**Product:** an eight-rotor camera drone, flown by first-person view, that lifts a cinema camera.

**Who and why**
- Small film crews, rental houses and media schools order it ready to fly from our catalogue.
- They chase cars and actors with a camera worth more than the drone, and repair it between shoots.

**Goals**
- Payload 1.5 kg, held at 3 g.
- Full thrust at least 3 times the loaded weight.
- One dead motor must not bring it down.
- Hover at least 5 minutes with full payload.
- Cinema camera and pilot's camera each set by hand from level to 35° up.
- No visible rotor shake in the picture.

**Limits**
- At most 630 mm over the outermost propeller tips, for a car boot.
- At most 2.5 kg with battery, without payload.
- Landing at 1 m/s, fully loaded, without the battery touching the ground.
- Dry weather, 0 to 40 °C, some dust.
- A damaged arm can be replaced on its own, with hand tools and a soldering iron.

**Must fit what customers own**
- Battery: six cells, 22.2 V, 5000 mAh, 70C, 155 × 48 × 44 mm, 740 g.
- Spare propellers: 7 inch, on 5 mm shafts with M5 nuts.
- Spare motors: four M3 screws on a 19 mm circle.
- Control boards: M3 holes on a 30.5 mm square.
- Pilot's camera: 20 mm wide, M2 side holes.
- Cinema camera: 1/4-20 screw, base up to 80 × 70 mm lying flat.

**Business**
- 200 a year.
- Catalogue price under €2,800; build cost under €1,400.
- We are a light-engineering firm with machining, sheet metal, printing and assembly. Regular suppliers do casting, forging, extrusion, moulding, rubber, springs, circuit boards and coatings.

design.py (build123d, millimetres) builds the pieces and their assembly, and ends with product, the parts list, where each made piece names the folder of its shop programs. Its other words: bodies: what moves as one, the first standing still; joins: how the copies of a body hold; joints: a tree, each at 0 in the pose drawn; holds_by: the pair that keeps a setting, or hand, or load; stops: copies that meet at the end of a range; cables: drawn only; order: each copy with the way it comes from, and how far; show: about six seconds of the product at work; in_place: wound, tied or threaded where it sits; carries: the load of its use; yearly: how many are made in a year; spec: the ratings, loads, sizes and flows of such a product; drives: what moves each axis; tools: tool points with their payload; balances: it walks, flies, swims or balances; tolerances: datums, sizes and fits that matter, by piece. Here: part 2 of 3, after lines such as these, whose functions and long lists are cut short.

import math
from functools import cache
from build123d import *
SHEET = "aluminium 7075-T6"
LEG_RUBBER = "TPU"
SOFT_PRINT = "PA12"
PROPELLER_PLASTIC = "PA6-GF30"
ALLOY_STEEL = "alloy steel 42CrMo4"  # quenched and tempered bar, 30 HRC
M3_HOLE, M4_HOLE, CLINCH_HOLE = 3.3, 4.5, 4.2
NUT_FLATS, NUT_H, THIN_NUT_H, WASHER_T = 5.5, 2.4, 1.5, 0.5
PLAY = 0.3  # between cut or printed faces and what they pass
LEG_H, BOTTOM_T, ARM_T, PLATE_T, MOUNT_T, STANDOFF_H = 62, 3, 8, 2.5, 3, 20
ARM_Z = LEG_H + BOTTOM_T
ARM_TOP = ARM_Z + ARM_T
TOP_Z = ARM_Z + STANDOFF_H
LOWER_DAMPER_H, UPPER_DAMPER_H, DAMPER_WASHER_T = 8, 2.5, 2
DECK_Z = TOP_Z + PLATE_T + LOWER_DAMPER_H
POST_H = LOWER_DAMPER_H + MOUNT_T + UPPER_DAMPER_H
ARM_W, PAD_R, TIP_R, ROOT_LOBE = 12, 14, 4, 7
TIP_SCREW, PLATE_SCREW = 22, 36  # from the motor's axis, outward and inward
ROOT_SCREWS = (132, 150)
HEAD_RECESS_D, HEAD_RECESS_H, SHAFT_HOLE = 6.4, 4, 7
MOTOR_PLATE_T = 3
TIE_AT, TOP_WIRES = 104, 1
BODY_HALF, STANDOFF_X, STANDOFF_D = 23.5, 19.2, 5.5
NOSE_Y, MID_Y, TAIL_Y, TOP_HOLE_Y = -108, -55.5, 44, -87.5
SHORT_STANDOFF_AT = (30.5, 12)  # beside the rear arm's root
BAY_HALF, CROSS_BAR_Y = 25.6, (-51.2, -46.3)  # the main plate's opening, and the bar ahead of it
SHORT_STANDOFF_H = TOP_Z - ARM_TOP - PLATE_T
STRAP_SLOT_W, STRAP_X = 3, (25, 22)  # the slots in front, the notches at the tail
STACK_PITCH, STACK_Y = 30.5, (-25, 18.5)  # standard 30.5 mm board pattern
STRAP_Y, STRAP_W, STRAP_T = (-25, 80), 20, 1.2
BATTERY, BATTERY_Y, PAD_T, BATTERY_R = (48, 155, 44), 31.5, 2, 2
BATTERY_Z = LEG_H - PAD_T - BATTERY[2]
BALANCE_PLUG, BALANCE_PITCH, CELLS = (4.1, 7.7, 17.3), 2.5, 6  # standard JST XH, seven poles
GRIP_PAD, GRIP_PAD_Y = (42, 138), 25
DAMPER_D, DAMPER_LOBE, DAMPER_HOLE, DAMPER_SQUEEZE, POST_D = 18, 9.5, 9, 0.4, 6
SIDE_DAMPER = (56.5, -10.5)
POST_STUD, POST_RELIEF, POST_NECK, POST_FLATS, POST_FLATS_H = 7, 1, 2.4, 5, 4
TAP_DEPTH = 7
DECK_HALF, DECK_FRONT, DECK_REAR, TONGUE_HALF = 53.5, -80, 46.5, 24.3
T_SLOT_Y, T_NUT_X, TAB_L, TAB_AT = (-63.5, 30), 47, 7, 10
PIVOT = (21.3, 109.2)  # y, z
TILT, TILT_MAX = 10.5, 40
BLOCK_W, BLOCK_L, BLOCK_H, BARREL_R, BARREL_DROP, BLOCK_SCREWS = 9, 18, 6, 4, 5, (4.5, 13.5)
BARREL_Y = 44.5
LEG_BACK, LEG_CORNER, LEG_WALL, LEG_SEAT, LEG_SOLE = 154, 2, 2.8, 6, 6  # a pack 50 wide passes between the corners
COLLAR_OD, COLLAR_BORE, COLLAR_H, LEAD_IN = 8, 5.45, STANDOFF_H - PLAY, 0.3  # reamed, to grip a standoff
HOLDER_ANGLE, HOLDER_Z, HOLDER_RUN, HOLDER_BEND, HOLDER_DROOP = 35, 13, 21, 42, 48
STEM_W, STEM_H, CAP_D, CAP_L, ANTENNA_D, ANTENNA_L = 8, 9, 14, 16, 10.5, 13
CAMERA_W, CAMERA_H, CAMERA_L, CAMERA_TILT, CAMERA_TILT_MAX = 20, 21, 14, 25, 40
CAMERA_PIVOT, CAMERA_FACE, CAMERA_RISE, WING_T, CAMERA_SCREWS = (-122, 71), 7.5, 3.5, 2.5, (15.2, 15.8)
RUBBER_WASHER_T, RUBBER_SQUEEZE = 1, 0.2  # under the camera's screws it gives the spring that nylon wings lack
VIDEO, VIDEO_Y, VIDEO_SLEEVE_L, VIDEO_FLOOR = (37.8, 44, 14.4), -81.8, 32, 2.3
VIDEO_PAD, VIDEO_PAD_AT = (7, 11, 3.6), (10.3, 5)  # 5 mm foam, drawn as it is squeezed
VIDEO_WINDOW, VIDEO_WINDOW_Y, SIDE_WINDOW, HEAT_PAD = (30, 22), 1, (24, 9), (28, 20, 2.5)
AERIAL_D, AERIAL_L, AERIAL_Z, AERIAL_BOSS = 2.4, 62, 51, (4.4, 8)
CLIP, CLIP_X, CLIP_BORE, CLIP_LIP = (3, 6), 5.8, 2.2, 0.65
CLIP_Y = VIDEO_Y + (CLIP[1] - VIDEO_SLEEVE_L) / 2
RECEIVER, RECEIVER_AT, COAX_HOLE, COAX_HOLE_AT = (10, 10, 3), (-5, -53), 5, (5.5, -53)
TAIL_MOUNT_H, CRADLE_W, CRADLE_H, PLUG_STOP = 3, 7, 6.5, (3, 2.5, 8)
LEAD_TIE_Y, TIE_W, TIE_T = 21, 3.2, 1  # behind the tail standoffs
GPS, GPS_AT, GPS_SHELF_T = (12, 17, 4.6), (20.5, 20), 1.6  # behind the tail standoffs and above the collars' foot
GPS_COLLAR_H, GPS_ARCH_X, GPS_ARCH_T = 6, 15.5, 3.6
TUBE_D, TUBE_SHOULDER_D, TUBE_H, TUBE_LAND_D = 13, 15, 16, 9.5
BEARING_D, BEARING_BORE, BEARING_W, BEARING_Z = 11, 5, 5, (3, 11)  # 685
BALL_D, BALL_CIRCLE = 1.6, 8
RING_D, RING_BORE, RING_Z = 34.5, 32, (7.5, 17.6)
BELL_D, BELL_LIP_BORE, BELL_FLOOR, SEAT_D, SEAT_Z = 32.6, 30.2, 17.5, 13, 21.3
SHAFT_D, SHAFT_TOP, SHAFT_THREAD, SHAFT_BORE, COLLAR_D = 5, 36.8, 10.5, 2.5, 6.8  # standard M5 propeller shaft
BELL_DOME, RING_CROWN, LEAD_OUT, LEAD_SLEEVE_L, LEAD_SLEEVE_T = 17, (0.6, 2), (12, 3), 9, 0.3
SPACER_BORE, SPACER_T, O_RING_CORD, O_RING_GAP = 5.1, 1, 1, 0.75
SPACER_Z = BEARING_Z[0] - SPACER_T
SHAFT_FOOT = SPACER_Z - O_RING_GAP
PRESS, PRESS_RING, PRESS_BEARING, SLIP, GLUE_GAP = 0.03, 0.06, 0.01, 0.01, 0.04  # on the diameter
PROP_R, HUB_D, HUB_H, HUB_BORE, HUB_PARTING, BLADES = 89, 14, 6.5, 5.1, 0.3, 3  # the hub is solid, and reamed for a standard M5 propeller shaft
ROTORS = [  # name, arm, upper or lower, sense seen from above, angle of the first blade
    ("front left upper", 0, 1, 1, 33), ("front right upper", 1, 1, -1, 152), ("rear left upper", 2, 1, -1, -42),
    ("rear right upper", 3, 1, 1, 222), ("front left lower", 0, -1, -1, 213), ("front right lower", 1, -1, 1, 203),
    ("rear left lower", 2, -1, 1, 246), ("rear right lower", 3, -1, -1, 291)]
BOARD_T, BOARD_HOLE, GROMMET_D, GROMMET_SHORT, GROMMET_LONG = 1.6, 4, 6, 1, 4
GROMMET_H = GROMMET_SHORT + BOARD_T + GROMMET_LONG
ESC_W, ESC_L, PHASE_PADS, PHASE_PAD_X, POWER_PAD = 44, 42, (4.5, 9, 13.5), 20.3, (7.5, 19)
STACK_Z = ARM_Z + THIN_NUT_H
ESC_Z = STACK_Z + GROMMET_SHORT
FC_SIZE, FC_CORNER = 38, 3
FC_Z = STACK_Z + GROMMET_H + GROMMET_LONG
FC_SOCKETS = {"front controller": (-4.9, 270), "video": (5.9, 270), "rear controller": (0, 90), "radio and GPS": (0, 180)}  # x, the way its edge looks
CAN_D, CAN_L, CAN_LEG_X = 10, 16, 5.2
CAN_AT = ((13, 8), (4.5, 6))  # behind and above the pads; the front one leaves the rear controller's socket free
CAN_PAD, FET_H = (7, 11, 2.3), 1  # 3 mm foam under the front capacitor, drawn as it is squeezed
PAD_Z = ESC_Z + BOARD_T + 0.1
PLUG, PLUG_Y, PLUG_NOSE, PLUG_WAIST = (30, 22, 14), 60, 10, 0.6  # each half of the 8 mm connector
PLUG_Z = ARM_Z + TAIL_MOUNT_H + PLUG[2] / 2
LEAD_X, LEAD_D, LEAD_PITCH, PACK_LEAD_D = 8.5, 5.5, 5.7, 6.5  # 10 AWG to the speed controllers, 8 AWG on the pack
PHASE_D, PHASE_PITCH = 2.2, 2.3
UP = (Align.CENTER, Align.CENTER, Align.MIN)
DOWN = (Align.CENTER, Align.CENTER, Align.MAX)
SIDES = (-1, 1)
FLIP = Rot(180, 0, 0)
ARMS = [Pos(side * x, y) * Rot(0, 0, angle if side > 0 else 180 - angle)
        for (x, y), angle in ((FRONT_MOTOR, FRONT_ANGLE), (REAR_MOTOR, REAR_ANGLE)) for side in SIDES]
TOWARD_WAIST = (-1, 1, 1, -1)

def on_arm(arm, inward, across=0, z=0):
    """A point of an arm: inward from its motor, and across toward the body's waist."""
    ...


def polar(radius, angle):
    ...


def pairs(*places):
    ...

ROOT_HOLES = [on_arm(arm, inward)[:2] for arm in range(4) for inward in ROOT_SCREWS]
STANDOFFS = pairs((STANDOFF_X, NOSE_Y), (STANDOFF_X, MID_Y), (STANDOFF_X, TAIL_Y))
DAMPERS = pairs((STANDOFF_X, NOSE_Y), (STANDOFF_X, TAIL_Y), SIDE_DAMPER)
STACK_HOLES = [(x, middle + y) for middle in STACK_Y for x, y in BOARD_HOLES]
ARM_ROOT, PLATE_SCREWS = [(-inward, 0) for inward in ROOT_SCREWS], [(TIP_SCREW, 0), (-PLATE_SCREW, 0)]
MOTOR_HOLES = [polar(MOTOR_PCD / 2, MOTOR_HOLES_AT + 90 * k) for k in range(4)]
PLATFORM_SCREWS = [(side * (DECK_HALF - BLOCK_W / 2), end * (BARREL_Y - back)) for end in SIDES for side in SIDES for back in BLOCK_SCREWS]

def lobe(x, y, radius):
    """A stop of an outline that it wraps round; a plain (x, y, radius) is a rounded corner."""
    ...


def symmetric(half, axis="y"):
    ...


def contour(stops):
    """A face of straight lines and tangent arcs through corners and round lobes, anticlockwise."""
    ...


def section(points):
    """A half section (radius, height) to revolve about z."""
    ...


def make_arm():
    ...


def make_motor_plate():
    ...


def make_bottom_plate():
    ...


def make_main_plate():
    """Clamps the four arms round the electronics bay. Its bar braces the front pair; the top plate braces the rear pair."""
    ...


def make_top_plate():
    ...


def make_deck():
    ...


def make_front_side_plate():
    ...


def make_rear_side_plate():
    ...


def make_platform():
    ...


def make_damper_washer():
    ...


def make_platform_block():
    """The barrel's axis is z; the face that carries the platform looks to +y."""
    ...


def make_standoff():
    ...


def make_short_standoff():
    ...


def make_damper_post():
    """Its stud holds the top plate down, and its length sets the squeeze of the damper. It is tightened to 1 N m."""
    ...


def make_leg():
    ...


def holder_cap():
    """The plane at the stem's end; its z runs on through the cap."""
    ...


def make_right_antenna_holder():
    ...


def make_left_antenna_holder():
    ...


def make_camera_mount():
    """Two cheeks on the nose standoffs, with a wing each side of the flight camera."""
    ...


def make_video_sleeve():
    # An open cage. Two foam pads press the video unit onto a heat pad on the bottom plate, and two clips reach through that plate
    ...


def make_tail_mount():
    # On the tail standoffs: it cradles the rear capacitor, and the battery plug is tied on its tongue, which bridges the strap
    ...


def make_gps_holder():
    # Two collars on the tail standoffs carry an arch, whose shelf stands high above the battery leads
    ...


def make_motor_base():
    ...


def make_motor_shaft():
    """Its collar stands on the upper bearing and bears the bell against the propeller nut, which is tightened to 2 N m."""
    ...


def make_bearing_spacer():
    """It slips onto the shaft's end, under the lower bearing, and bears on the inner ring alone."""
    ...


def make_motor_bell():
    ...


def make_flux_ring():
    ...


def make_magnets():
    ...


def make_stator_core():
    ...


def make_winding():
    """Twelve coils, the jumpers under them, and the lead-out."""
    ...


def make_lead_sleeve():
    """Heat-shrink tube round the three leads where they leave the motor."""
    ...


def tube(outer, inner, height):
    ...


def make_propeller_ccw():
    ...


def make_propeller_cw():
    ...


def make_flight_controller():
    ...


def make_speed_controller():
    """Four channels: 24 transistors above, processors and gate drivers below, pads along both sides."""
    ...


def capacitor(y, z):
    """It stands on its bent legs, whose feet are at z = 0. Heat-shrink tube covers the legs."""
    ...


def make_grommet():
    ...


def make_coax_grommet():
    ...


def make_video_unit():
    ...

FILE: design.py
def make_flight_camera():
    """The tilt axis is x; it looks to -y."""
    face = Plane.XZ.shift_origin((0, 0, CAMERA_RISE)).offset(CAMERA_FACE)
    with BuildPart() as case:
        with BuildSketch(face):
            RectangleRounded(CAMERA_W, CAMERA_H, 2.6)
        extrude(amount=-CAMERA_L)
        chamfer(case.faces().sort_by(Axis.Y)[0].edges(), 0.5)
        with BuildSketch(face):
            Circle(7.4)
        extrude(amount=3)
        with BuildSketch(face.offset(3)):  # standard M12 x 0.5 lens thread
            Circle(6)
        extrude(amount=-6, mode=Mode.SUBTRACT)
        with Locations(face):
            with GridLocations(*CAMERA_SCREWS, 2, 2):
                Cylinder(1.7, 1.2, align=DOWN, mode=Mode.SUBTRACT)
                with Locations((0, 0, -1.2)):
                    Cylinder(1.3, 0.9, align=UP)
        with BuildSketch(face):  # two of the four have hexagon sockets
            with Locations(*(Vector(CAMERA_SCREWS) * side / 2 for side in SIDES)):
                RegularPolygon(0.65, 6, major_radius=False)
        extrude(amount=-1.1, mode=Mode.SUBTRACT)
        with Locations((0, CAMERA_L - CAMERA_FACE, CAMERA_RISE + CAMERA_H / 2)):
            with GridLocations(2.2, 0, 6, 1):
                Box(1, 16, 1.6, mode=Mode.SUBTRACT)
        with Locations(*pairs((CAMERA_W / 2, 0))):
            Cylinder(1, 8, rotation=(0, 90, 0), mode=Mode.SUBTRACT)
    return case.part


def make_lens():
    with BuildPart() as lens:
        revolve(section([(0, -5), (6, -5), (6, 2), (7, 2.5), (7, 7), (6.4, 7.6), (4.6, 7.6), (4.4, 7.2), (3.4, 7.2), (3.2, 6.8), (2.2, 6.8),
                         (1.2, 7.2), (0, 7.3)]), Axis.Z)
    return lens.part


def rounded_box(size, radius, align=UP):
    with BuildPart() as box:
        Box(*size, align=align)
        fillet(box.edges(), radius)
    return box.part


def make_antenna():
    with BuildPart() as head:
        Cylinder(ANTENNA_D / 2, ANTENNA_L, align=UP)
        fillet(head.edges().filter_by(GeomType.CIRCLE), 1)
    return head.part


def make_gps_module():
    """A board under its shield, with the ceramic patch antenna on top."""
    w, l, h = GPS
    with BuildPart() as module:
        Box(w, l, h / 2, align=UP)
        with Locations((0, (l - w) / 2, 0)):
            Box(w, w, h, align=UP)
        fillet(module.edges().filter_by(Axis.Z).group_by(Axis.Y)[-1], 1.5)
    return module.part


def make_aerial():
    """A dipole in a rubber sleeve; the boss at its feed point lies between the clips."""
    with BuildPart() as aerial:
        Cylinder(AERIAL_D / 2, AERIAL_L, rotation=(0, 90, 0))
        Cylinder(AERIAL_BOSS[0] / 2, AERIAL_BOSS[1], rotation=(0, 90, 0))
    return aerial.part


def plug_nose(play):
    """The keyed outline by which the connector's halves meet: one end is bevelled, so that they can't go together reversed."""
    a, b = PLUG[0] / 2 - 1.5 + play, PLUG[2] / 2 - 1.5 + play
    return Plane.XZ * contour(symmetric([(-a, -b, 1), (a - 3, -b, 1), (a, 3 - b, 1)], "x"))


def make_battery_socket():
    """Its face is at y = 0, and its nose points to -y."""
    w, l, h = PLUG
    with BuildPart() as socket:
        with BuildSketch(Plane.XZ):
            RectangleRounded(w, h, 3)
        extrude(amount=-l)
        extrude(plug_nose(0.025), PLUG_NOSE, dir=(0, -1, 0))
        with Locations(*pairs(*((w / 2, l * k / 5) for k in (2, 3, 4)))):  # finger grips
            Cylinder(1, h, mode=Mode.SUBTRACT)
    return socket.part


def make_battery_plug():
    """Its face is at y = 0. The tie lies in its waist, and takes the pull of unplugging."""
    w, l, h = PLUG
    with BuildPart() as plug:
        with BuildSketch(Plane.XZ):
            RectangleRounded(w, h, 3)
        extrude(amount=l)
        with BuildSketch(Plane.XZ.offset(PLUG_Y + l - TAIL_Y - LEAD_TIE_Y)):
            Rectangle(w, h)
            RectangleRounded(w - 2 * PLUG_WAIST, h - 2 * PLUG_WAIST, 3 - PLUG_WAIST, mode=Mode.SUBTRACT)
        extrude(amount=TIE_W / 2 + PLAY, both=True, mode=Mode.SUBTRACT)
        extrude(plug_nose(0), PLUG_NOSE + 0.2, dir=(0, -1, 0), mode=Mode.SUBTRACT)
    return plug.part


def battery_strap(plate_x, tucked=()):
    """Drawn tight round the pack, the bottom plate and what is tucked under it on the right: (x, z, radius) corners."""
    x, r, sharp = BATTERY[0] / 2 - BATTERY_R, BATTERY_R, 0.1
    low, top = (x, BATTERY_Z + r, r), (plate_x - 0.05, ARM_Z - sharp, sharp)
    shoulder = (top[0], LEG_H, sharp) if plate_x > x + r else (x, LEG_H - PAD_T - r, r)
    corners = [low, *(tucked or [shoulder]), top, *((-u, v, radius) for u, v, radius in (top, shoulder, low))]
    with BuildPart() as strap:
        with BuildSketch(Plane.XZ):
            add(contour([lobe(u, v, radius + STRAP_T) for u, v, radius in corners]))
            add(contour([lobe(*corner) for corner in corners]), mode=Mode.SUBTRACT)
        extrude(amount=STRAP_W / 2, both=True)
    return strap.part


def make_rear_strap():
    """It keeps the balance plug on the pack's flank, out of the propellers."""
    t, _, h = BALANCE_PLUG
    return battery_strap(STRAP_X[1], [(BATTERY[0] / 2 + t - 0.3, BATTERY_Z + BATTERY[2] / 2 + end * (h / 2 - 0.3), 0.3) for end in SIDES])


def cable_tie(corners, head):
    """A band round (y, z, radius) corners, with its head at (y, z)."""
    with BuildPart() as tie:
        with BuildSketch(Plane.YZ):
            add(contour([lobe(y, z, r + TIE_T) for y, z, r in corners]))
            add(contour([lobe(*corner) for corner in corners]), mode=Mode.SUBTRACT)
        extrude(amount=TIE_W / 2, both=True)
        with Locations((0, *head)):
            Box(5.6, 4, 5.6)
            with Locations((0, -1, 0)):
                Box(TIE_W, 2.4, 2.6, mode=Mode.SUBTRACT)
    return tie.part


def make_cable_tie():
    """Round the arm, three wires on top of it and three beside it (+y); z = 0 is the arm's underside."""
    half, wire = ARM_W / 2, PHASE_D / 2 + 0.1
    return cable_tie([(-half + 0.05, 0.05, 0.1), (half + wire, wire + 0.3, wire + 0.4), (half + wire, ARM_T - 1.7, wire),
                      (TOP_WIRES + PHASE_PITCH, ARM_T + wire, wire), (TOP_WIRES - PHASE_PITCH, ARM_T + wire, wire),
                      (-half + 0.05, ARM_T - 0.05, 0.1)], (-half - 2.4, ARM_T / 2 - 1))


def make_lead_tie():
    """Round the tail mount's tongue and the battery plug; z = 0 is the mount's underside."""
    edge, low, high, r = PLUG[0] / 2, TIE_T + PLAY + 0.05, TAIL_MOUNT_H + PLUG[2] - 3, 3 - PLUG_WAIST + 0.02
    return cable_tie([(-edge, low, 0.1), (edge, low, 0.1), (edge - 3, high, r), (3 - edge, high, r)], (-edge - 2.4, 6))


def damper(height):
    """One half of a two-piece silicone bush, before it is squeezed; its collar points to -z."""
    r, bore, collar = DAMPER_D / 2, POST_D / 2, DAMPER_HOLE / 2
    with BuildPart() as bush:
        revolve(section([(bore, -MOUNT_T / 2), (collar, -MOUNT_T / 2), (collar, 0), (r - 0.5, 0), (r, 0.5), (r, height - 0.5),
                         (r - 0.5, height + DAMPER_SQUEEZE), (bore, height + DAMPER_SQUEEZE)]), Axis.Z)
    return bush.part


# ---------------------------------------------------------------- standard parts
def screw(d, length, head, key):
    """head: its half section above the shank; key: the hexagon socket's size."""
    top = max(z for _, z in head)
    with BuildPart() as part:
        revolve(section([(0, -length), (0.38 * d, -length), (d / 2, 0.12 * d - length), *head, (0, top)]), Axis.Z)
        with BuildSketch(Plane.XY.offset(top)):
            RegularPolygon(key / 2, 6, major_radius=False)
        extrude(amount=-0.38 * d, mode=Mode.SUBTRACT)
    return part.part


def button_screw(d, length):
    r, h = 0.95 * d, 0.55 * d
    return screw(d, length, [(d / 2, 0), (r, 0), (r, 0.15 * h), (0.9 * r, 0.42 * h), (0.7 * r, 0.76 * h), (0.45 * r, h)], 2 if d == 3 else 2.5)


def nut(d, flats, height, collar=0.0, flange=0.0):
    with BuildPart() as part:
        with BuildSketch():
            RegularPolygon(flats / 2, 6, major_radius=False)
        extrude(amount=height)
        edge = 0.14 * height
        revolve(section([(0, 0), (flats / 2, 0), (0.58 * flats, edge), (0.58 * flats, height - edge), (flats / 2, height), (0, height)]), Axis.Z, mode=Mode.INTERSECT)
        if collar:
            revolve(section([(0, height), (0.47 * flats, height), (0.47 * flats, height + 0.6 * collar), (0.4 * flats, height + collar), (0, height + collar)]), Axis.Z)
        if flange:
            revolve(section([(0, 0), (flange / 2, 0), (flange / 2, 0.7), (flats / 2 - 0.1, 1.5), (0, 1.5)]), Axis.Z)
        Cylinder(d / 2, height + collar, align=UP, mode=Mode.SUBTRACT)
    return part.part


def make_bearing_outer_ring():
    # With its shields, and its row of balls as one ring
    with BuildPart() as ring:
        add(tube(BEARING_D, 7.3, BEARING_W))
        with Locations((0, 0, BEARING_W / 2)):
            Torus(BALL_CIRCLE / 2, BALL_D / 2 - 0.04)
    return ring.part


def make_bearing_inner_ring():
    with BuildPart() as ring:
        add(tube(6.9, BEARING_BORE, BEARING_W))
        with Locations((0, 0, BEARING_W / 2)):
            Torus(BALL_CIRCLE / 2, BALL_D / 2, mode=Mode.SUBTRACT)
    return ring.part


def make_o_ring():
    with BuildPart() as ring:
        Torus((SHAFT_D + O_RING_CORD) / 2, O_RING_CORD / 2)
    return ring.part


def make_press_nut():
    with BuildPart() as part:
        revolve(section([(1.5, -0.9), (CLINCH_HOLE / 2, -0.9), (CLINCH_HOLE / 2, 0), (3.15, 0), (3.15, 1.5), (1.5, 1.5)]), Axis.Z)
    return part.part


# ---------------------------------------------------------------- places
MOTORS = [ARMS[arm] * (Pos(0, 0, ARM_TOP) if up > 0 else Pos(0, 0, ARM_Z - MOTOR_PLATE_T) * FLIP) for _, arm, up, _, _ in ROTORS]
PROPELLERS = [Pos(motor.position) * Pos(0, 0, SEAT_Z if up > 0 else -SEAT_Z - HUB_H) * Rot(0, 0, angle) for motor, (_, _, up, _, angle) in zip(MOTORS, ROTORS)]
PLATFORM = Pos(0, *PIVOT) * Rot(-TILT, 0, 0) * Pos(0, -BARREL_Y, BARREL_DROP)
BLOCKS = [PLATFORM * Location(Plane((side * (DECK_HALF - BLOCK_W / 2), end * BARREL_Y, -BARREL_DROP), x_dir=(0, -end, 0), z_dir=(-end, 0, 0))) for end in SIDES for side in SIDES]
TILT_AXES = [(PLATFORM * Pos(0, end * BARREL_Y, -BARREL_DROP)).position for end in SIDES]
GPS_HOLDER_Z = ARM_Z + COLLAR_H - GPS_COLLAR_H
GPS_Z = GPS_HOLDER_Z + GPS_AT[1]
AERIAL = (0, CLIP_Y - CLIP[1] / 2 + CLIP_LIP, AERIAL_Z)
BALANCE_AT = ((BATTERY[0] + BALANCE_PLUG[0]) / 2, STRAP_Y[1], BATTERY_Z + BATTERY[2] / 2)
CAMERA = Pos(0, *CAMERA_PIVOT) * Rot(-CAMERA_TILT, 0, 0)
HOLDERS = [Pos(side * STANDOFF_X, MID_Y, ARM_Z) * Rot(0, 0, -HOLDER_ANGLE if side > 0 else 180 + HOLDER_ANGLE) for side in SIDES]


def sideways(side, x, y, z):
    """A place whose z points out of the left (-1) or right (1) side."""
    return Pos(side * x, y, z) * Rot(0, side * 90, 0)


if __name__ == "__main__":
    arm, motor_plate, leg, tie = make_arm(), make_motor_plate(), make_leg(), make_cable_tie()
    front_side, rear_side, block, post = make_front_side_plate(), make_rear_side_plate(), make_platform_block(), make_damper_post()
    long_pillar, short_pillar, damper_washer = make_standoff(), make_short_standoff(), make_damper_washer()
    lower_damper, upper_damper = damper(LOWER_DAMPER_H), damper(UPPER_DAMPER_H)
    base, shaft, bell, ring, magnets = make_motor_base(), make_motor_shaft(), make_motor_bell(), make_flux_ring(), make_magnets()
    core, winding, ccw, cw = make_stator_core(), make_winding(), make_propeller_ccw(), make_propeller_cw()
    lead_sleeve, o_ring = make_lead_sleeve(), make_o_ring()
    outer_ring, inner_ring, spacer = make_bearing_outer_ring(), make_bearing_inner_ring(), make_bearing_spacer()
    esc, grommet, antenna = make_speed_controller(), make_grommet(), make_antenna()
    m3 = {length: button_screw(3, length) for length in (6, 8, 12, 16, 25)}
    m4, m2 = button_screw(4, 12), screw(2, 6, [(1, 0), (1.9, 0), (1.9, 1.8), (1.75, 2)], 1.5)
    flush = {length: screw(3, length, [(1.5, -1.86), (3.36, 0)], 2) for length in (8, 16, 22)}
    plain_nut, thin_nut, lock_nut = nut(3, NUT_FLATS, NUT_H), nut(3, NUT_FLATS, THIN_NUT_H), nut(3, NUT_FLATS, NUT_H, 1.6)
    prop_nut, press_nut, video_pad = nut(5, 8, 4.4, 2, 11), make_press_nut(), rounded_box(VIDEO_PAD, 0.3)
    m3_washer, m4_washer, rubber_washer = tube(7, 3.2, WASHER_T), tube(9, 4.3, 0.8), tube(5, 2, RUBBER_WASHER_T)
    top_face, side_face, t_slot_z = TOP_Z + PLATE_T, DECK_HALF + MOUNT_T, DECK_Z + MOUNT_T / 2
    assembly = Compound(children=[
        Pos(0, 0, LEG_H) * make_bottom_plate(),  # Bottom plate-1
        *[a * Pos(0, 0, ARM_Z) * arm for a in ARMS],  # Arm
        *[a * Pos(0, 0, ARM_Z - MOTOR_PLATE_T) * motor_plate for a in ARMS],  # Motor plate
        *[a * Pos(x, 0, ARM_TOP) * m3[16] for a in ARMS for x in (TIP_SCREW, -PLATE_SCREW)],  # Motor plate screw
        *[a * Pos(x, 0, ARM_Z - MOTOR_PLATE_T) * FLIP * lock_nut for a in ARMS for x in (TIP_SCREW, -PLATE_SCREW)],  # Motor plate nut
        Pos(0, 0, ARM_TOP) * make_main_plate(),  # Main plate-1
        *[Pos(x, y, ARM_TOP + PLATE_T) * m3[25] for x, y in ROOT_HOLES],  # Arm screw
        *[a * Pos(x, y, LEG_H) * Rot(180, 0, 30) * plain_nut for a in ARMS for x, y in ARM_ROOT],  # Arm nut
        *[a * leg for a in ARMS],  # Leg
        *[Pos(x, y, LEG_H - LEG_SEAT) * FLIP * m3_washer for x, y in ROOT_HOLES],  # Leg washer
        *[Pos(x, y, LEG_H - LEG_SEAT - WASHER_T) * FLIP * lock_nut for x, y in ROOT_HOLES],  # Leg nut
        *[a * Pos(-TIE_AT, 0, ARM_Z) * Rot(0, 0, 90 - 90 * way) * tie for a, way in zip(ARMS, TOWARD_WAIST)],  # Cable tie
        *[Pos(x, y, ARM_Z) * long_pillar for x, y in STANDOFFS],  # Standoff
        *[Pos(x, y, LEG_H) * FLIP * flush[8] for x, y in STANDOFFS],  # Standoff screw
        *[Pos(x, y, ARM_TOP + PLATE_T) * short_pillar for x, y in pairs(SHORT_STANDOFF_AT)],  # Short standoff
        *[Pos(x, y, ARM_TOP) * FLIP * flush[8] for x, y in pairs(SHORT_STANDOFF_AT)],  # Standoff screw
        *[Pos(x, y, top_face) * m3[6] for x, y in pairs(SHORT_STANDOFF_AT)],  # Short standoff screw
        Pos(0, 0, TOP_Z) * make_top_plate(),  # Top plate-1
        *[Pos(x, y, top_face) * m3[8] for x, y in STANDOFFS[2:4]],  # Top plate screw
        *[Pos(x, y, TOP_Z) * FLIP * press_nut for x, y in pairs(SIDE_DAMPER)],  # Press nut
        *[Pos(x, y, top_face) * post for x, y in DAMPERS],  # Damper post
        *[Pos(x, y, DECK_Z) * FLIP * lower_damper for x, y in DAMPERS],  # Lower damper
        Pos(0, 0, DECK_Z) * make_deck(),  # Deck-1
        *[Pos(x, y, DECK_Z + MOUNT_T) * upper_damper for x, y in DAMPERS],  # Upper damper
        *[Pos(x, y, top_face + POST_H) * damper_washer for x, y in DAMPERS],  # Damper washer
        *[Pos(x, y, top_face + POST_H + DAMPER_WASHER_T) * m3[8] for x, y in DAMPERS],  # Damper screw
        *[Plane.YZ.offset(x) * front_side for x in (-side_face, DECK_HALF)],  # Front side plate
        *[Plane.YZ.offset(x) * rear_side for x in (-side_face, DECK_HALF)],  # Rear side plate
        *[sideways(side, side_face, y, t_slot_z) * m3[12] for y in T_SLOT_Y for side in SIDES],  # Side plate screw
        *[sideways(side, T_NUT_X - NUT_H, y, t_slot_z) * plain_nut for y in T_SLOT_Y for side in SIDES],  # Side plate nut
        PLATFORM * make_platform(),  # Platform-1
        *[place * block for place in BLOCKS],  # Platform block
        *[PLATFORM * Pos(x, y, MOUNT_T) * flush[8] for x, y in PLATFORM_SCREWS],  # Platform screw
        *[sideways(side, side_face, p.Y, p.Z) * m4_washer for p in TILT_AXES for side in SIDES],  # Tilt washer
        *[sideways(side, side_face + 0.8, p.Y, p.Z) * m4 for p in TILT_AXES for side in SIDES],  # Tilt screw
        Pos(0, NOSE_Y, ARM_Z) * make_camera_mount(),  # Camera mount-1
        CAMERA * make_flight_camera(),  # Flight camera-1
        CAMERA * Pos(0, -CAMERA_FACE - 3, CAMERA_RISE) * Rot(90, 0, 0) * make_lens(),  # Lens-1
        *[sideways(side, CAMERA_W / 2 + WING_T, *CAMERA_PIVOT) * rubber_washer for side in SIDES],  # Camera washer
        *[sideways(side, CAMERA_W / 2 + WING_T + RUBBER_WASHER_T - RUBBER_SQUEEZE, *CAMERA_PIVOT) * m2 for side in SIDES],  # Camera screw
        Pos(0, VIDEO_Y + VIDEO_WINDOW_Y, ARM_Z) * rounded_box(HEAT_PAD, 0.3),  # Heat pad-1
        Pos(0, VIDEO_Y, ARM_Z) * make_video_sleeve(),  # Video sleeve-1
        Pos(0, VIDEO_Y, ARM_Z + VIDEO_FLOOR + VIDEO[2] / 2) * make_video_unit(),  # Video unit-1
        *[Pos(x, VIDEO_Y + y, ARM_Z + VIDEO_FLOOR + VIDEO[2]) * video_pad for x, y in pairs(VIDEO_PAD_AT)],  # Video pad
        HOLDERS[0] * make_left_antenna_holder(),  # Left antenna holder-1
        HOLDERS[1] * make_right_antenna_holder(),  # Right antenna holder-1
        *[place * Location(holder_cap().offset(CAP_L - ANTENNA_L - 1)) * antenna for place in HOLDERS],  # Video antenna
        Pos(0, TAIL_Y, ARM_Z) * make_tail_mount(),  # Tail mount-1
        Pos(*RECEIVER_AT, ARM_Z) * rounded_box(RECEIVER, 0.4),  # Receiver-1
        Pos(*COAX_HOLE_AT, LEG_H) * make_coax_grommet(),  # Coax grommet-1
        Pos(0, TAIL_Y + LEAD_TIE_Y, ARM_Z) * Rot(0, 0, 90) * make_lead_tie(),  # Lead tie-1
        Pos(AERIAL) * make_aerial(),  # Receiver aerial-1
        Pos(0, TAIL_Y, GPS_HOLDER_Z) * make_gps_holder(),  # GPS holder-1
        Pos(0, TAIL_Y + GPS_AT[0], GPS_Z) * make_gps_module(),  # GPS module-1
        *[Pos(x, y, LEG_H) * FLIP * flush[22] for x, y in STACK_HOLES[:4]],  # Front stack screw
        *[Pos(x, y, LEG_H) * FLIP * flush[16] for x, y in STACK_HOLES[4:]],  # Rear stack screw
        *[Pos(x, y, ARM_Z) * thin_nut for x, y in STACK_HOLES],  # Stack nut
        *[Pos(x, y, STACK_Z + 2 * GROMMET_H) * lock_nut for x, y in STACK_HOLES[:4]],  # Stack lock nut
        *[Pos(x, y, STACK_Z + GROMMET_H) * lock_nut for x, y in STACK_HOLES[4:]],  # Stack lock nut
        *[Pos(x, y, STACK_Z) * grommet for x, y in STACK_HOLES],  # Grommet
        *[Pos(x, y, STACK_Z + 2 * GROMMET_H) * FLIP * grommet for x, y in STACK_HOLES[:4]],  # Grommet
        *[Pos(0, y, ESC_Z) * esc for y in STACK_Y],  # Speed controller
        Pos(0, STACK_Y[0] + POWER_PAD[1], PAD_Z) * capacitor(*CAN_AT[0]),  # Capacitor-1
        Pos(0, STACK_Y[1] + POWER_PAD[1], PAD_Z) * capacitor(*CAN_AT[1]),  # Rear capacitor-1
        Pos(0, STACK_Y[0] + POWER_PAD[1] + CAN_AT[0][0] + CAN_L / 2, ESC_Z + BOARD_T + FET_H) * rounded_box(CAN_PAD, 0.3),  # Capacitor pad-1
        Pos(0, STACK_Y[0], FC_Z) * make_flight_controller(),  # Flight controller-1

        Pos(0, GRIP_PAD_Y, LEG_H - PAD_T) * rounded_box((*GRIP_PAD, PAD_T), 0.3),  # Battery pad-1
        Pos(0, BATTERY_Y, BATTERY_Z) * rounded_box(BATTERY, BATTERY_R),  # Battery-1
        Pos(BALANCE_AT) * rounded_box(BALANCE_PLUG, 0.3, Align.CENTER),  # Balance plug-1
        Pos(0, PLUG_Y + PLUG[1], PLUG_Z) * make_battery_socket(),  # Battery socket-1
        Pos(0, PLUG_Y + PLUG[1], PLUG_Z) * make_battery_plug(),  # Battery plug-1
        Pos(0, STRAP_Y[0], 0) * battery_strap(STRAP_X[0]),  # Battery strap-1
        Pos(0, STRAP_Y[1], 0) * make_rear_strap(),  # Rear battery strap-1
        *[m * base for m in MOTORS],  # Motor base
        *[m * Pos(x, y, HEAD_RECESS_H - ARM_T if k < 4 else -MOTOR_PLATE_T) * FLIP * m3[8] for k, m in enumerate(MOTORS) for x, y in MOTOR_HOLES],  # Motor screw
        *[m * core for m in MOTORS],  # Stator core
        *[m * winding for m in MOTORS],  # Winding
        *[m * lead_sleeve for m in MOTORS],  # Lead sleeve
        *[m * Pos(0, 0, z) * outer_ring for m in MOTORS for z in BEARING_Z],  # Bearing outer ring
        *[m * Pos(0, 0, z) * inner_ring for m in MOTORS for z in BEARING_Z],  # Bearing inner ring
        *[m * Pos(0, 0, SPACER_Z) * spacer for m in MOTORS],  # Bearing spacer
        *[m * Pos(0, 0, SPACER_Z - O_RING_GAP / 2) * o_ring for m in MOTORS],  # Preload ring
        *[m * shaft for m in MOTORS],  # Motor shaft
        *[m * bell for m in MOTORS],  # Motor bell
        *[m * ring for m in MOTORS],  # Flux ring
        *[m * magnets for m in MOTORS],  # Magnets
        *[m * Pos(0, 0, SHAFT_FOOT) * FLIP * m3_washer for m in MOTORS],  # Shaft washer
        *[m * Pos(0, 0, SHAFT_FOOT - WASHER_T) * FLIP * m3[6] for m in MOTORS],  # Shaft screw
        *[place * ccw for place, rotor in zip(PROPELLERS, ROTORS) if rotor[3] > 0],  # Propeller CCW
        *[place * cw for place, rotor in zip(PROPELLERS, ROTORS) if rotor[3] < 0],  # Propeller CW
        *[m * Pos(0, 0, SEAT_Z + HUB_H) * prop_nut for m in MOTORS],  # Propeller nut
    ])


# ---------------------------------------------------------------- wiring
def cable(d, finish, points, first=None, last=None, bodies=("frame", "frame")):
    """A cable through points; between its ends it heads from the point before to the point after."""
    at = [Vector(p) for p in points]
    legs = [(b - a).normalized() for a, b in zip(at, at[1:])]
    ways = [Vector(first) if first else legs[0], *(a + b for a, b in zip(legs, legs[1:])), Vector(last) if last else legs[-1]]
    on = [bodies[0]] + ["frame"] * (len(at) - 2) + [bodies[1]]
    return {"d": d, "finish": finish, "through": [[b, [round(v, 2) for v in p], [round(v, 3) for v in w.normalized()]] for b, p, w in zip(on, at, ways)]}


def phase_wire(arm, up, k):
    """Wire k (-1, 0, 1) of a motor: along the arm, under the tie, to its pad on the speed controller."""
    side, front, gap, r = SIDES[arm % 2], arm < 2, k * PHASE_PITCH, PHASE_D / 2 + 0.05
    pad_z, over = PAD_Z + r, ARM_TOP + PLATE_T + r + 0.1
    way, pitch, sleeve_end = 1 if front else -1, PHASE_PADS[1] - PHASE_PADS[0], LEAD_OUT[0] + LEAD_SLEEVE_L
    if up > 0:
        pad_y = STACK_Y[not front] - way * (PHASE_PADS[1] - k * pitch)
        run = [(LEAD_OUT[0], gap, ARM_TOP + LEAD_OUT[1]), (sleeve_end, gap, ARM_TOP + LEAD_OUT[1]), (PLATE_SCREW, gap + 3, ARM_TOP + 3.2),
               (62, gap + 3.5, ARM_TOP + 2.2), (TIE_AT - 5, gap + TOP_WIRES, ARM_TOP + r), (TIE_AT + 4, gap + TOP_WIRES, ARM_TOP + r),
               (121, gap + way * 4.5, over + 0.3), (ROOT_SCREWS[0] + 2, gap + way * 6.8, over + 0.3)]
        if (arm, k) == (3, -1):  # one wire of the rear right arm bows out toward the tail
            run[2:4] = [(42, -5.5, ARM_TOP + 4.5), (66, -7, ARM_TOP + 5)]
        end = [(side * 27, pad_y, over + 0.9), (side * PHASE_PAD_X, pad_y, pad_z)]
        last = (-side, 0, -2)
    else:
        low, beside, mid = ARM_Z - MOTOR_PLATE_T, ARM_W / 2 + r, ARM_Z + ARM_T / 2
        pad_y = STACK_Y[not front] + way * (PHASE_PADS[1] + k * pitch)
        run = [(LEAD_OUT[0], gap, low - LEAD_OUT[1]), (sleeve_end, gap, low - LEAD_OUT[1]), (PLATE_SCREW + 1, gap + 7.4, low - 3.6),
               (60, gap + 9.5, low - 2.5 + gap / 3), (82, gap / 2 + beside + 1.8, mid - 3 + gap), (TIE_AT - 5, beside, mid + gap),
               (TIE_AT + 4, beside, mid + gap), (126, beside + 0.6 + (k + 1) * 0.8, mid + gap)]
        if arm == 1:  # this set hangs in a bow under the front right arm
            run[2:5] = [(PLATE_SCREW + 1, gap - 6.5, low - 6), (56, gap - 7, low - 7.5),
                        (73, gap + 0.5, low - 7 + gap / 3), (87, gap / 2 + beside + 2, low - 0.5 + gap)]
        end = [(side * 29, pad_y - (1.5 if front else 1), pad_z - 0.2), (side * PHASE_PAD_X, pad_y, pad_z)]
        last = (-side, 0, 0)
    wire = cable(PHASE_D, "black rubber", [on_arm(arm, *p) for p in run] + end, last=last)
    return headed(wire, wire["through"][0][2])  # straight through its sleeve


def headed(wire, *ways):
    """Sets the headings of a cable's points from the second on."""
    for point, way in zip(wire["through"][1:], ways):
        point[2] = [round(v, 3) for v in way]
    return wire


def pole(side):
    return "red rubber" if side < 0 else "black rubber"


def power_lead(stack, side):
    """10 AWG, from a speed controller's battery pad to the plug. The front pair lies on the rear pair, and each cup takes two."""
    x, y, z = side * LEAD_X, STACK_Y[stack] + POWER_PAD[1], PLUG_Z - SIDES[stack] * LEAD_PITCH / 2
    points = [(x, y, PAD_Z + LEAD_D / 2), (x, y + 20, z), (x, PLUG_Y, z)]
    return headed(cable(LEAD_D, pole(side), points, first=(0, 1, 0.25 * (1 - stack))), REAR, REAR)


def pack_lead(side):
    """8 AWG, 100 long and stiff: one loop behind the pack, up to the socket."""
    x, rear, low = side * LEAD_X, BATTERY_Y + BATTERY[1] / 2, BATTERY_Z + PACK_LEAD_D
    r = (PLUG_Z - low) / 2
    points = [(x, rear, low), (x, rear + 6, low), (x, rear + 6 + r, low + r), (x, rear + 6, PLUG_Z), (x, PLUG_Y + 2 * PLUG[1], PLUG_Z)]
    return headed(cable(PACK_LEAD_D, pole(side), points), REAR, (0, 0, 1), FRONT, FRONT)


def balance_lead(k):
    """From the pack's end round its corner to the balance plug."""
    (x, y, z), rear, r = BALANCE_AT, BATTERY_Y + BATTERY[1] / 2, 4.5
    z += (k - CELLS / 2) * BALANCE_PITCH
    points = [(x - 2 * r, rear, z), (x - r, rear + r, z), (x, rear, z), (x, y + BALANCE_PLUG[1] / 2, z)]
    return headed(cable(1.3, "red plastic" if k == CELLS else "black plastic", points, REAR), RIGHT, FRONT, FRONT)


def cores(points, *ways):
    """Supply, ground and the two wires of a serial line, side by side; ways: the heading at each point."""
    ways = [Vector(way).normalized() for way in ways]
    across, rows = Vector(0, 0, 1).cross(ways[0]), []
    for point, before, way in zip(points, ways[:1] + ways, ways):
        across -= (before + way) * (across.dot(way) / (1 + before.dot(way)))  # they turn together, without a twist
        rows.append([Vector(point) + across * (k - 1.5) for k in range(4)])
    return [headed(cable(0.8, f"{colour} plastic", line, ways[0]), *ways[1:]) for line, colour in zip(zip(*rows), ("red", "black", "white", "yellow"))]


def socket(name, aside=0):
    """The mouth of a socket on the flight controller, so far aside toward its first pin."""
    along, way = FC_SOCKETS[name]
    (x, y), (dx, dy) = polar(FC_SIZE / 2 - 0.8, way), polar(aside, way - 90)
    return x + dx + along, STACK_Y[0] + y + dy, FC_Z + BOARD_T + 1.5


def controller_socket(stack):
    return 0, STACK_Y[stack] + 3.05 - ESC_L / 2, ESC_Z + BOARD_T + 1.5


def coax(k):
    side, cap, z = SIDES[k], holder_cap(), ARM_Z + HOLDER_Z
    inside = [(7, 4.6, HOLDER_Z), (HOLDER_RUN - 2, 0.8, HOLDER_Z)]
    inside += [(HOLDER_RUN + x, 0.8, HOLDER_Z - HOLDER_BEND + y) for x, y in (polar(HOLDER_BEND, 90 - a) for a in (HOLDER_DROOP / 3, HOLDER_DROOP * 2 / 3, HOLDER_DROOP))]
    inside += [tuple(cap.from_local_coords((0.8, 0, CAP_L - ANTENNA_L - 1)))]
    start = [(side * 10, VIDEO_Y + VIDEO[1] / 2, z), (side * 12, MID_Y + 2, z), (side * 19.2, MID_Y + 6.4, z)]
    return cable(1.4, "black rubber", start + [tuple((HOLDERS[k] * Pos(x, side * y, z)).position) for x, y, z in inside], first=(0, 1, 0))


def receiver_coax():
    """From the receiver's top, down through the grommet, and forward to the aerial."""
    (x, y), top, r = COAX_HOLE_AT, ARM_Z + RECEIVER[2] + 0.55, 4
    points = [(RECEIVER_AT[0] + 3, y, top), (x - r, y, top), (x, y, top - r), (x, y, LEG_H - 1), (x, y - r, LEG_H - 1 - r), (0, AERIAL[1] + AERIAL_BOSS[0] / 2, AERIAL_Z)]
    return headed(cable(1.1, "black rubber", points), RIGHT, BELOW, BELOW, FRONT, FRONT)


def copies(name, *numbers):
    return [f"{name}-{n}" for n in numbers]


def series(name, count, first=1):
    return copies(name, *range(first, first + count))


def put(what, way=(0, 0, 1), travel=40):
    return {"put": what, "from": [round(v, 4) for v in way], "travel": travel}


def propeller(k):
    """The copy on rotor k (from 1)."""
    sense = ROTORS[k - 1][3]
    return f"Propeller {'CCW' if sense > 0 else 'CW'}-{sum(r[3] == sense for r in ROTORS[:k])}"


def rotor_body(k):
    return [*(f"{name}-{k}" for name in ("Motor shaft", "Bearing spacer", "Preload ring", "Motor bell", "Flux ring", "Magnets", "Shaft washer", "Shaft screw",
                                         "Propeller nut")),
            *copies("Bearing inner ring", 2 * k - 1, 2 * k), propeller(k)]


def motor_steps(k):
    # Each finished bell is balanced to G6.3 with a dab of putty inside its ring, which is not drawn
    out, back = (0, 0, ROTORS[k - 1][2]), (0, 0, -ROTORS[k - 1][2])
    return [{"group": f"bell {k}", "steps": [{"put": [f"Flux ring-{k}"]}, put([f"Motor bell-{k}"], out, 15), put([f"Magnets-{k}"], back, 20),
                                             put([f"Motor shaft-{k}"], back, 35)]},
            {"group": f"motor {k}", "steps": [
                {"put": [f"Motor base-{k}"]},
                put([f"Bearing outer ring-{2 * k - 1}", f"Bearing inner ring-{2 * k - 1}"], back, 15),
                put([f"Bearing outer ring-{2 * k}", f"Bearing inner ring-{2 * k}"], out, 15),
                put([f"Stator core-{k}", f"Winding-{k}", f"Lead sleeve-{k}"], out, 20), put([f"@bell {k}"], out, 25),
                *(put([f"{name}-{k}"], back, 15) for name in ("Bearing spacer", "Preload ring", "Shaft washer", "Shaft screw"))]}]


def arm_steps(k):
    return [*motor_steps(k), *motor_steps(k + 4),
            {"group": f"lower drive {k}", "steps": [{"put": [f"Motor plate-{k}"]}, put([f"@motor {k + 4}"], BELOW), put(series("Motor screw", 4, 4 * k + 13))]},
            {"group": f"arm {k}", "steps": [
                {"put": [f"Arm-{k}"]}, put([f"@motor {k}"]), put(series("Motor screw", 4, 4 * k - 3), BELOW), put([f"@lower drive {k}"], BELOW),
                put(series("Motor plate screw", 2, 2 * k - 1)), put(series("Motor plate nut", 2, 2 * k - 1), BELOW)]}]


def grommet_steps(board, first):
    return [{"put": [board]}, put(series("Grommet", 4, first), travel=12)]


def made(names, material, finish, **more):
    return {name: {"folder": name.lower().replace(" ", "_"), "material": material, "finish": finish, **more} for name in names.split(", ")}


def bought(name, what, finish, material=None, grams=None, **more):
    return {name: {"bought": what, "finish": finish, **({"material": material} if material else {}), **({"grams": grams} if grams else {}), **more}}


def thread(male, d, pitch, start, end):
    return {"male": male, "d": d, "pitch": pitch, "from": list(start), "to": list(end)}


BELOW, LEFT, RIGHT, FRONT, REAR = (0, 0, -1), (-1, 0, 0), (1, 0, 0), (0, -1, 0), (0, 1, 0)
PLATFORM_UP = (0, *polar(1, 90 - TILT))
STEEL, BLACK, PLATE_LOOK, PRINT_LOOK = "stainless steel", "black plastic", "#2e2e30 anodised aluminium", "#262626 plastic"
BLACK_ANODISED = "#1c1c1e anodised aluminium"
STATOR_UNIT = "wound stator 2806.5, 12 slots, 1300 rpm/V, 25 V 40 A, with 18 AWG leads"
CAMERA_UNIT = "digital flight camera, 20 mm, with lens"
CONNECTOR = "polarised anti-spark, 8 mm contacts, 200 A, 350 A for 10 s"
CAPACITOR, STRAP = "low-ESR electrolytic capacitor 470 uF 35 V", "hook-and-loop strap 20 x 250"
MOTORS_NUMBERED = range(1, len(ROTORS) + 1)

product = {
    "name": "X8 cinelifter octocopter",
    "yearly": 200,
    "pieces": {
        **made("Bottom plate, Arm, Motor plate, Main plate, Top plate", SHEET, PLATE_LOOK),
        **made("Deck, Damper washer, Front side plate, Rear side plate, Platform", SHEET, PLATE_LOOK),
        **made("Leg", LEG_RUBBER, "#262626 rubber"),
        **made("Camera mount, Left antenna holder, Right antenna holder, Video sleeve, Tail mount, GPS holder", SOFT_PRINT, PRINT_LOOK),
        **made("Standoff", "aluminium 6061-T6", BLACK_ANODISED,
               threads=[thread(False, 3, 0.5, (0, 0, 0), (0, 0, TAP_DEPTH)), thread(False, 3, 0.5, (0, 0, STANDOFF_H), (0, 0, STANDOFF_H - TAP_DEPTH))]),
        **made("Short standoff", "aluminium 6061-T6", BLACK_ANODISED, threads=[thread(False, 3, 0.5, (0, 0, 0), (0, 0, SHORT_STANDOFF_H))]),
        **made("Damper post", ALLOY_STEEL, "nickel steel",
               threads=[thread(True, 3, 0.5, (0, 0, -POST_RELIEF), (0, 0, -POST_STUD)), thread(False, 3, 0.5, (0, 0, POST_H), (0, 0, POST_H - TAP_DEPTH))]),
        **made("Platform block", "aluminium 6061-T6", "aluminium"),
        **made("Motor base", "aluminium 7075-T6", BLACK_ANODISED),
        **made("Motor bell", "aluminium 7075-T6", "#b5182b anodised aluminium"),
        **made("Flux ring", "free-cutting steel 11SMnPb30", "#77787b nickel steel"),
        **made("Motor shaft", ALLOY_STEEL, "nickel steel"),
        **made("Bearing spacer", "brass C360", "brass"),
        **made("Propeller CCW, Propeller CW", PROPELLER_PLASTIC, "#3a3a3c plastic"),
        **made("Flight controller", "FR4", BLACK),
        **bought("Stator core", STATOR_UNIT, "#4f8a4c paint", "steel", 13),
        **bought("Winding", STATOR_UNIT, "copper", "copper", 10),
        **bought("Lead sleeve", STATOR_UNIT, "black rubber", "rubber", 0.1),
        **bought("Preload ring", "ORING 5x1", "black rubber", "rubber NBR"),
        **bought("Magnets", "set of 14 N52H arc magnets", "nickel", "steel", 7.5),
        **bought("Bearing outer ring", "BEARING 685", STEEL),
        **bought("Bearing inner ring", "BEARING 685", STEEL),
        **bought("Propeller nut", "flanged nylon-insert lock nut M5, aluminium", "#c8281e anodised aluminium", "aluminium", 0.7,
                 threads=[thread(False, 5, 0.8, (0, 0, 0), (0, 0, 6.4))]),
        **bought("Speed controller", "four-in-one brushless speed controller 6S 4 x 55 A, 30.5 mm", BLACK, "FR4", 16),
        **bought("Capacitor", CAPACITOR, BLACK, "aluminium", 2),
        **bought("Rear capacitor", CAPACITOR, BLACK, "aluminium", 2),
        **bought("Capacitor pad", "self-adhesive silicone foam, 3 thick", "black rubber", "foam"),
        **bought("Grommet", "silicone board grommet M3", "#3f86c4 rubber", "silicone"),
        **bought("Lower damper", "silicone gel bush 18 mm, thick half", "#b9c6d2 rubber", "silicone"),
        **bought("Upper damper", "silicone gel bush 18 mm, thin half", "#b9c6d2 rubber", "silicone"),
        **bought("Flight camera", CAMERA_UNIT, "aluminium", "aluminium", 6,
                 threads=[thread(False, 2, 0.4, (side * CAMERA_W / 2, 0, 0), (side * (CAMERA_W / 2 - 4), 0, 0)) for side in SIDES]
                 + [thread(False, 12, 0.5, (0, -CAMERA_FACE - 3, CAMERA_RISE), (0, 3 - CAMERA_FACE, CAMERA_RISE))]),
        **bought("Lens", CAMERA_UNIT, BLACK, "glass", 2.2, threads=[thread(True, 12, 0.5, (0, 0, 2), (0, 0, -5))]),
        **bought("Camera washer", "EPDM washer 2 x 5 x 1", "black rubber", "rubber"),
        **bought("Video pad", "self-adhesive silicone foam, 5 thick", "black rubber", "foam"),
        **bought("Heat pad", "thermal gap pad 6 W/m K, 2.5 thick", "grey rubber", "silicone", 4),
        **bought("Video unit", "digital video transmitter 7.4 to 17.6 V 8 W", "aluminium", "aluminium", 37.5),
        **bought("Video antenna", "5.8 GHz antenna with MMCX lead", BLACK, "ABS", 3.7),
        **bought("Receiver", "2.4 GHz long-range receiver 5 V", BLACK, "FR4", 0.6),
        **bought("Coax grommet", "cable grommet, 5 hole, 3 bore, for 3 plate", "black rubber", "rubber"),
        **bought("Receiver aerial", "2.4 GHz T dipole", "black rubber", "TPU", 1),
        **bought("GPS module", "satellite positioning module 12 x 17, 5 V", "#3b3633 plastic", "FR4", 2.2),
        **bought("Battery", "lithium-polymer battery 6S 22.2 V 5000 mAh 70C, 155 x 48 x 44, with 8 AWG and balance leads", "#1e1e20 plastic", "PVC", 740),
        **bought("Balance plug", "JST XH plug, 7 poles, on the pack's balance lead", "white plastic", "PA6", 0.5),
        **bought("Battery socket", f"socket on the pack's leads, {CONNECTOR}", BLACK, "PA6", 16),
        **bought("Battery plug", f"plug, {CONNECTOR}", BLACK, "PA6", 14),
        **bought("Battery pad", "self-adhesive battery grip pad", "black rubber", "rubber"),
        **bought("Battery strap", STRAP, "black fabric", "fabric", 5),
        **bought("Rear battery strap", STRAP, "black fabric", "fabric", 5),
        **bought("Cable tie", "cable tie 3.2 x 100", BLACK, "PA6", 0.3, flexible=True),
        **bought("Lead tie", "cable tie 3.2 x 140", BLACK, "PA6", 0.4, flexible=True),
        **bought("Camera screw", "ISO4762 M2x6", "blackened steel"),
        # The damper posts, and each screw without a lock nut, go in with thread lock, which is a join only where the screw turns
        # The six damper screws go in dry, so that the deck comes off and the posts stay.
        # The press nuts are the precipitation-hardened stainless type, rated for sheet up to HRB 90.
        **{name: {"bought": size, "finish": STEEL} for name, size in {
            "Motor plate screw": "ISO7380 M3x16", "Motor plate nut": "ISO10511 M3", "Arm screw": "ISO7380 M3x25", "Arm nut": "ISO4032 M3",
            "Leg washer": "ISO7089 M3", "Leg nut": "ISO10511 M3", "Standoff screw": "ISO10642 M3x8", "Short standoff screw": "ISO7380 M3x6",
            "Top plate screw": "ISO7380 M3x8", "Press nut": "CLINCH M3", "Damper screw": "ISO7380 M3x8", "Side plate screw": "ISO7380 M3x12",
            "Side plate nut": "ISO4032 M3", "Platform screw": "ISO10642 M3x8", "Tilt washer": "ISO7089 M4", "Tilt screw": "ISO7380 M4x12",
            "Front stack screw": "ISO10642 M3x22", "Rear stack screw": "ISO10642 M3x16",
            "Stack nut": "ISO4035 M3", "Stack lock nut": "ISO10511 M3", "Motor screw": "ISO7380 M3x8", "Shaft washer": "ISO7089 M3", "Shaft screw": "ISO7380 M3x6"}.items()},
    },
    "bodies": {
        "frame": ["Bottom plate-1"],
        "platform": ["Platform-1", *series("Platform block", 4), *series("Platform screw", 8), *series("Tilt washer", 4), *series("Tilt screw", 4)],
        "flight camera": ["Flight camera-1", "Lens-1", *series("Camera screw", 2), *series("Camera washer", 2)],
        **{f"{ROTORS[k - 1][0]} rotor": rotor_body(k) for k in MOTORS_NUMBERED},
    },
    "joins": [
        *([f"{a}-{k}", f"{b}-{k}", how] for k in MOTORS_NUMBERED for a, b, how in (
            ("Stator core", "Motor base", "glue"), ("Magnets", "Flux ring", "glue"), ("Motor bell", "Flux ring", "press"), ("Motor shaft", "Motor bell", "press"),
            ("Shaft screw", "Motor shaft", "glue"))),  # the last is strong thread lock
        # A light press, so that the bearings keep their play, with retaining compound
        *([f"Bearing outer ring-{2 * k - n}", f"Motor base-{k}", "press"] for k in MOTORS_NUMBERED for n in (0, 1)),
        *([f"Camera screw-{k}", "Flight camera-1", "glue"] for k in (1, 2)),  # thread lock, so that they turn with the camera
        *([f"Press nut-{k}", "Top plate-1", "press"] for k in (1, 2)),
        ["Capacitor-1", "Speed controller-1", "solder"], ["Rear capacitor-1", "Speed controller-2", "solder"],
        *([f"Cable tie-{k}", f"Arm-{k}", "tie"] for k in (1, 2, 3, 4)),
        ["Battery strap-1", "Battery-1", "tie"], ["Rear battery strap-1", "Battery-1", "tie"], ["Rear battery strap-1", "Balance plug-1", "tie"],
        ["Video antenna-1", "Left antenna holder-1", "snap"], ["Video antenna-2", "Right antenna holder-1", "snap"],
        # The slit collars are a light press, and slide on by hand.
        ["Standoff-3", "Left antenna holder-1", "press"], ["Standoff-4", "Right antenna holder-1", "press"],
        *([f"Standoff-{k}", name, "press"] for name, both in (("Camera mount-1", (1, 2)), ("Tail mount-1", (5, 6)), ("GPS holder-1", (5, 6))) for k in both),
        ["Receiver aerial-1", "Video sleeve-1", "snap"], ["Lead tie-1", "Tail mount-1", "tie"], ["Lead tie-1", "Battery plug-1", "tie"],
        ["Capacitor pad-1", "Speed controller-2", "glue"], ["Heat pad-1", "Bottom plate-1", "glue"],
        ["Rear capacitor-1", "Tail mount-1", "glue"],  # a dab of silicone, which peels off
        ["Receiver-1", "Bottom plate-1", "glue"], ["GPS module-1", "GPS holder-1", "glue"],  # double-sided tape
        ["Battery pad-1", "Bottom plate-1", "glue"], ["Video pad-1", "Video unit-1", "glue"], ["Video pad-2", "Video unit-1", "glue"],
        ["Battery plug-1", "Battery socket-1", "press"],  # its sprung contacts hold it, and it pulls off by hand
    ],
    # The bell's two press fits hold the rotor together, so their bands lie about the drawn sizes.
    "tolerances": {name: {"features": [{"at": [d / 2, 0, z], "size": band}]} for name, d, z, band in (
        ("Flux ring", BELL_D - PRESS_RING, (TUBE_H + RING_Z[1]) / 2, "JS7"), ("Motor bell", BELL_D, (TUBE_H + RING_Z[1]) / 2, "js7"),
        ("Motor shaft", SHAFT_D + PRESS, (BELL_FLOOR + SEAT_Z) / 2, "js7"))},
    "joints": [
        *({"name": name, "type": "hinge", "on": "frame", "moves": f"{name} rotor", "at": list(motor.position), "axis": [0, 0, sense]}
          for (name, _, _, sense, _), motor in zip(ROTORS, MOTORS)),
        {"name": "platform tilt", "type": "hinge", "on": "frame", "moves": "platform", "at": [0, *PIVOT], "axis": [-1, 0, 0],
         "range": [-TILT, TILT_MAX - TILT], "holds_by": ["Tilt washer-1", "Front side plate-1"]},
        {"name": "camera tilt", "type": "hinge", "on": "frame", "moves": "flight camera", "at": [0, *CAMERA_PIVOT], "axis": [-1, 0, 0],
         "range": [-CAMERA_TILT, CAMERA_TILT_MAX - CAMERA_TILT], "holds_by": ["Flight camera-1", "Camera mount-1"]},
    ],
    "stops": [{"joint": "platform tilt", "at": end, "between": ["Tilt screw-1", "Front side plate-1"]} for end in (-TILT, TILT_MAX - TILT)]
    + [{"joint": "camera tilt", "at": end, "between": ["Flight camera-1", "Camera mount-1"]} for end in (-CAMERA_TILT, CAMERA_TILT_MAX - CAMERA_TILT)],
    # Direct drive, 0.0073 N m/A: 25 A rated, 40 A peak; 28,900 rpm without load at 22.2 V.
    "drives": [{"joint": ROTORS[k - 1][0], "by": [f"Stator core-{k}", f"Magnets-{k}"], "rated": 0.18, "peak": 0.29, "speed": 28900 * 6}
               for k in MOTORS_NUMBERED],
    "tools": [{"on": "Platform-1", "at": list((PLATFORM * Pos(0, 0, MOUNT_T)).position), "payload_kg": 1.5}],
    "carries": [{"on": ["Platform-1"], "newtons": 45}],  # the payload at 3 g; its own 1/4-20 screw and straps are not drawn
    "balances": True,  # it flies
    # Supply rails and what they feed:
    #   22.2 V (25.2 V full) from the 6S pack: 42 A in a hover with the payload, 8 x 25 = 200 A rated and 8 x 40 = 320 A peak. The pack gives
    #     5 Ah x 70C = 350 A; the plug bears 200 A, and 350 A for 10 s. One pair of 10 AWG leads and one 470 uF capacitor to each speed controller.
    #   Front speed controller, 4 x 55 A: the four front motors. Rear one: the four rear motors. Three 18 AWG wires a motor, 40 A peak.
    #   Two 8-wire ribbons take ground, current, telemetry and four motor signals between them and the flight controller; the front one
    #     feeds it too, through its 2 A fuse. Each ribbon is drawn as one round cable of its thickness
    #   9 V 1 A from the flight controller: the video unit (4 wires), which feeds the camera (one lead) and two antennas (coax).
    #   4.5 V 1 A through a diode from the flight controller's 5 V converter, or through another from USB, so that it is set up with the pack off:
    #     the receiver and the GPS module (4 wires each), and 3.3 V for processor, gyroscope and log memory.
    #   There are no brakes or encoders: the controllers read the back voltage. The transmitter's arm switch or a lost signal stops all
    #     eight motors, and the plug isolates the pack.
    #   As on all such craft, nothing may cut the motors' supply in flight: the pack has no fuse or protection board, and is charged
    #     off the craft. The speed controllers limit their current, and the flight controller warns at 21 V.
    "cables": [
        *(phase_wire(arm, up, k) for _, arm, up, _, _ in ROTORS for k in (-1, 0, 1)),
        *(power_lead(stack, side) for stack in (0, 1) for side in SIDES),
        *(pack_lead(side) for side in SIDES), *(balance_lead(k) for k in range(CELLS + 1)),
        cable(1, "white plastic", [controller_socket(0), (-0.5, CROSS_BAR_Y[0], ESC_Z + 3.1), (-2.4, CROSS_BAR_Y[0] - 4.4, ESC_Z + 7.4),
                                   (-4.4, CROSS_BAR_Y[0], FC_Z + 3.1), socket("front controller")], FRONT, REAR),
        headed(cable(1, "white plastic", [controller_socket(1), (0, -3.1, FC_Z - 1.7), socket("rear controller")], FRONT), (0, 0, 1), FRONT),
        *cores([socket("video", 1), (3, VIDEO_Y + VIDEO[1] / 2, ARM_Z + 13)], FRONT, FRONT),  # on pins 1 to 4 of the six
        *cores([socket("radio and GPS", 2), (-23.2, -18, TOP_Z - 3.6), (-21, -3, TOP_Z - 2), (-4, 24, TOP_Z - 1.2), (0, TAIL_Y + 3, TOP_Z - 2.5),
                (0, TAIL_Y + 7.5, TOP_Z + 2), (0, TAIL_Y + 7.5, GPS_Z - 3), (0, TAIL_Y + GPS_AT[0] - GPS[1] / 2, GPS_Z + 1.5)],
               LEFT, REAR, (0.4, 1, 0), (0.4, 1, 0), REAR, (0, 0, 1), (0, 0, 1), REAR),
        *cores([socket("radio and GPS", -2), (-23.2, -32, TOP_Z - 3.6), (-22.5, -43, TOP_Z - 2.6), (-13.5, -51, TOP_Z - 2.6), (-8.4, -54.4, TOP_Z - 8),
                (-8.2, -54.5, ARM_Z + RECEIVER[2])], LEFT, FRONT, (0.3, -1, 0), (1, -0.6, 0), BELOW, BELOW),
        receiver_coax(),
        cable(1.2, "black rubber", [tuple((CAMERA * Pos(-4, CAMERA_L - CAMERA_FACE, CAMERA_RISE)).position), (4, VIDEO_Y - VIDEO[1] / 2, ARM_Z + 8)],
              (0, *polar(1, -CAMERA_TILT)), (0, 1, 0), ("flight camera", "frame")),
        coax(0), coax(1),
    ],
    "order": [
        # The frame is built on its back: the eight screws stand in the main plate, and each arm drops onto its two.
        {"put": ["Main plate-1"]}, put(series("Short standoff", 2)), put(series("Standoff screw", 2, 7), BELOW), put(series("Arm screw", 8)),
        *(step for k in (1, 2, 3, 4) for step in (*arm_steps(k), put([f"@arm {k}"], BELOW, 30))),
        {"group": "bottom plate", "steps": [
            {"put": ["Bottom plate-1"]}, put(["Coax grommet-1"], travel=12),
            put(series("Front stack screw", 4) + series("Rear stack screw", 4), BELOW), put(series("Stack nut", 8)),
            put(series("Standoff", 6)), put(series("Standoff screw", 6), BELOW)]},
        put(["@bottom plate"], BELOW), put(series("Arm nut", 8), BELOW),
        {"group": "speed controller 1", "steps": [*grommet_steps("Speed controller-1", 1), put(["Capacitor-1"])]},
        {"group": "speed controller 2", "steps": [*grommet_steps("Speed controller-2", 5), put(["Rear capacitor-1"])]},
        put(["Tail mount-1"]), put(["Receiver-1"], FRONT, 20),
        put(["@speed controller 2"]), put(series("Stack lock nut", 4, 5)), put(["Capacitor pad-1"]), put(["@speed controller 1"]),
        put(["Battery plug-1"]), {"put": ["Lead tie-1"], "in_place": "tied"}, put(["GPS holder-1"]), put(["GPS module-1"]),
        {"group": "flight controller", "steps": grommet_steps("Flight controller-1", 9)}, put(["@flight controller"]), put(series("Stack lock nut", 4)),
        {"put": series("Cable tie", 4), "in_place": "tied"},
        *(step for k, name in ((1, "Left"), (2, "Right")) for step in (
            {"group": f"antenna {k}", "steps": [{"put": [f"{name} antenna holder-1"]},
                                                put([f"Video antenna-{k}"], (HOLDERS[k - 1] * Location(holder_cap())).z_axis.direction, 20)]},
            put([f"@antenna {k}"], travel=50))),
        {"group": "nose", "steps": [{"put": ["Camera mount-1"]}, put(["Flight camera-1", "Lens-1"], FRONT),
                                    put(["Camera washer-1"], LEFT, 15), put(["Camera washer-2"], RIGHT, 15),
                                    put(["Camera screw-1"], LEFT, 15), put(["Camera screw-2"], RIGHT, 15)]},
        put(["@nose"]),
        {"group": "video", "steps": [{"put": ["Video sleeve-1"]}, put(["Video unit-1"], REAR, 50)]},
        put(["Heat pad-1"]), put(["@video"]), put(series("Video pad", 2)), put(["Receiver aerial-1"], FRONT, 15),
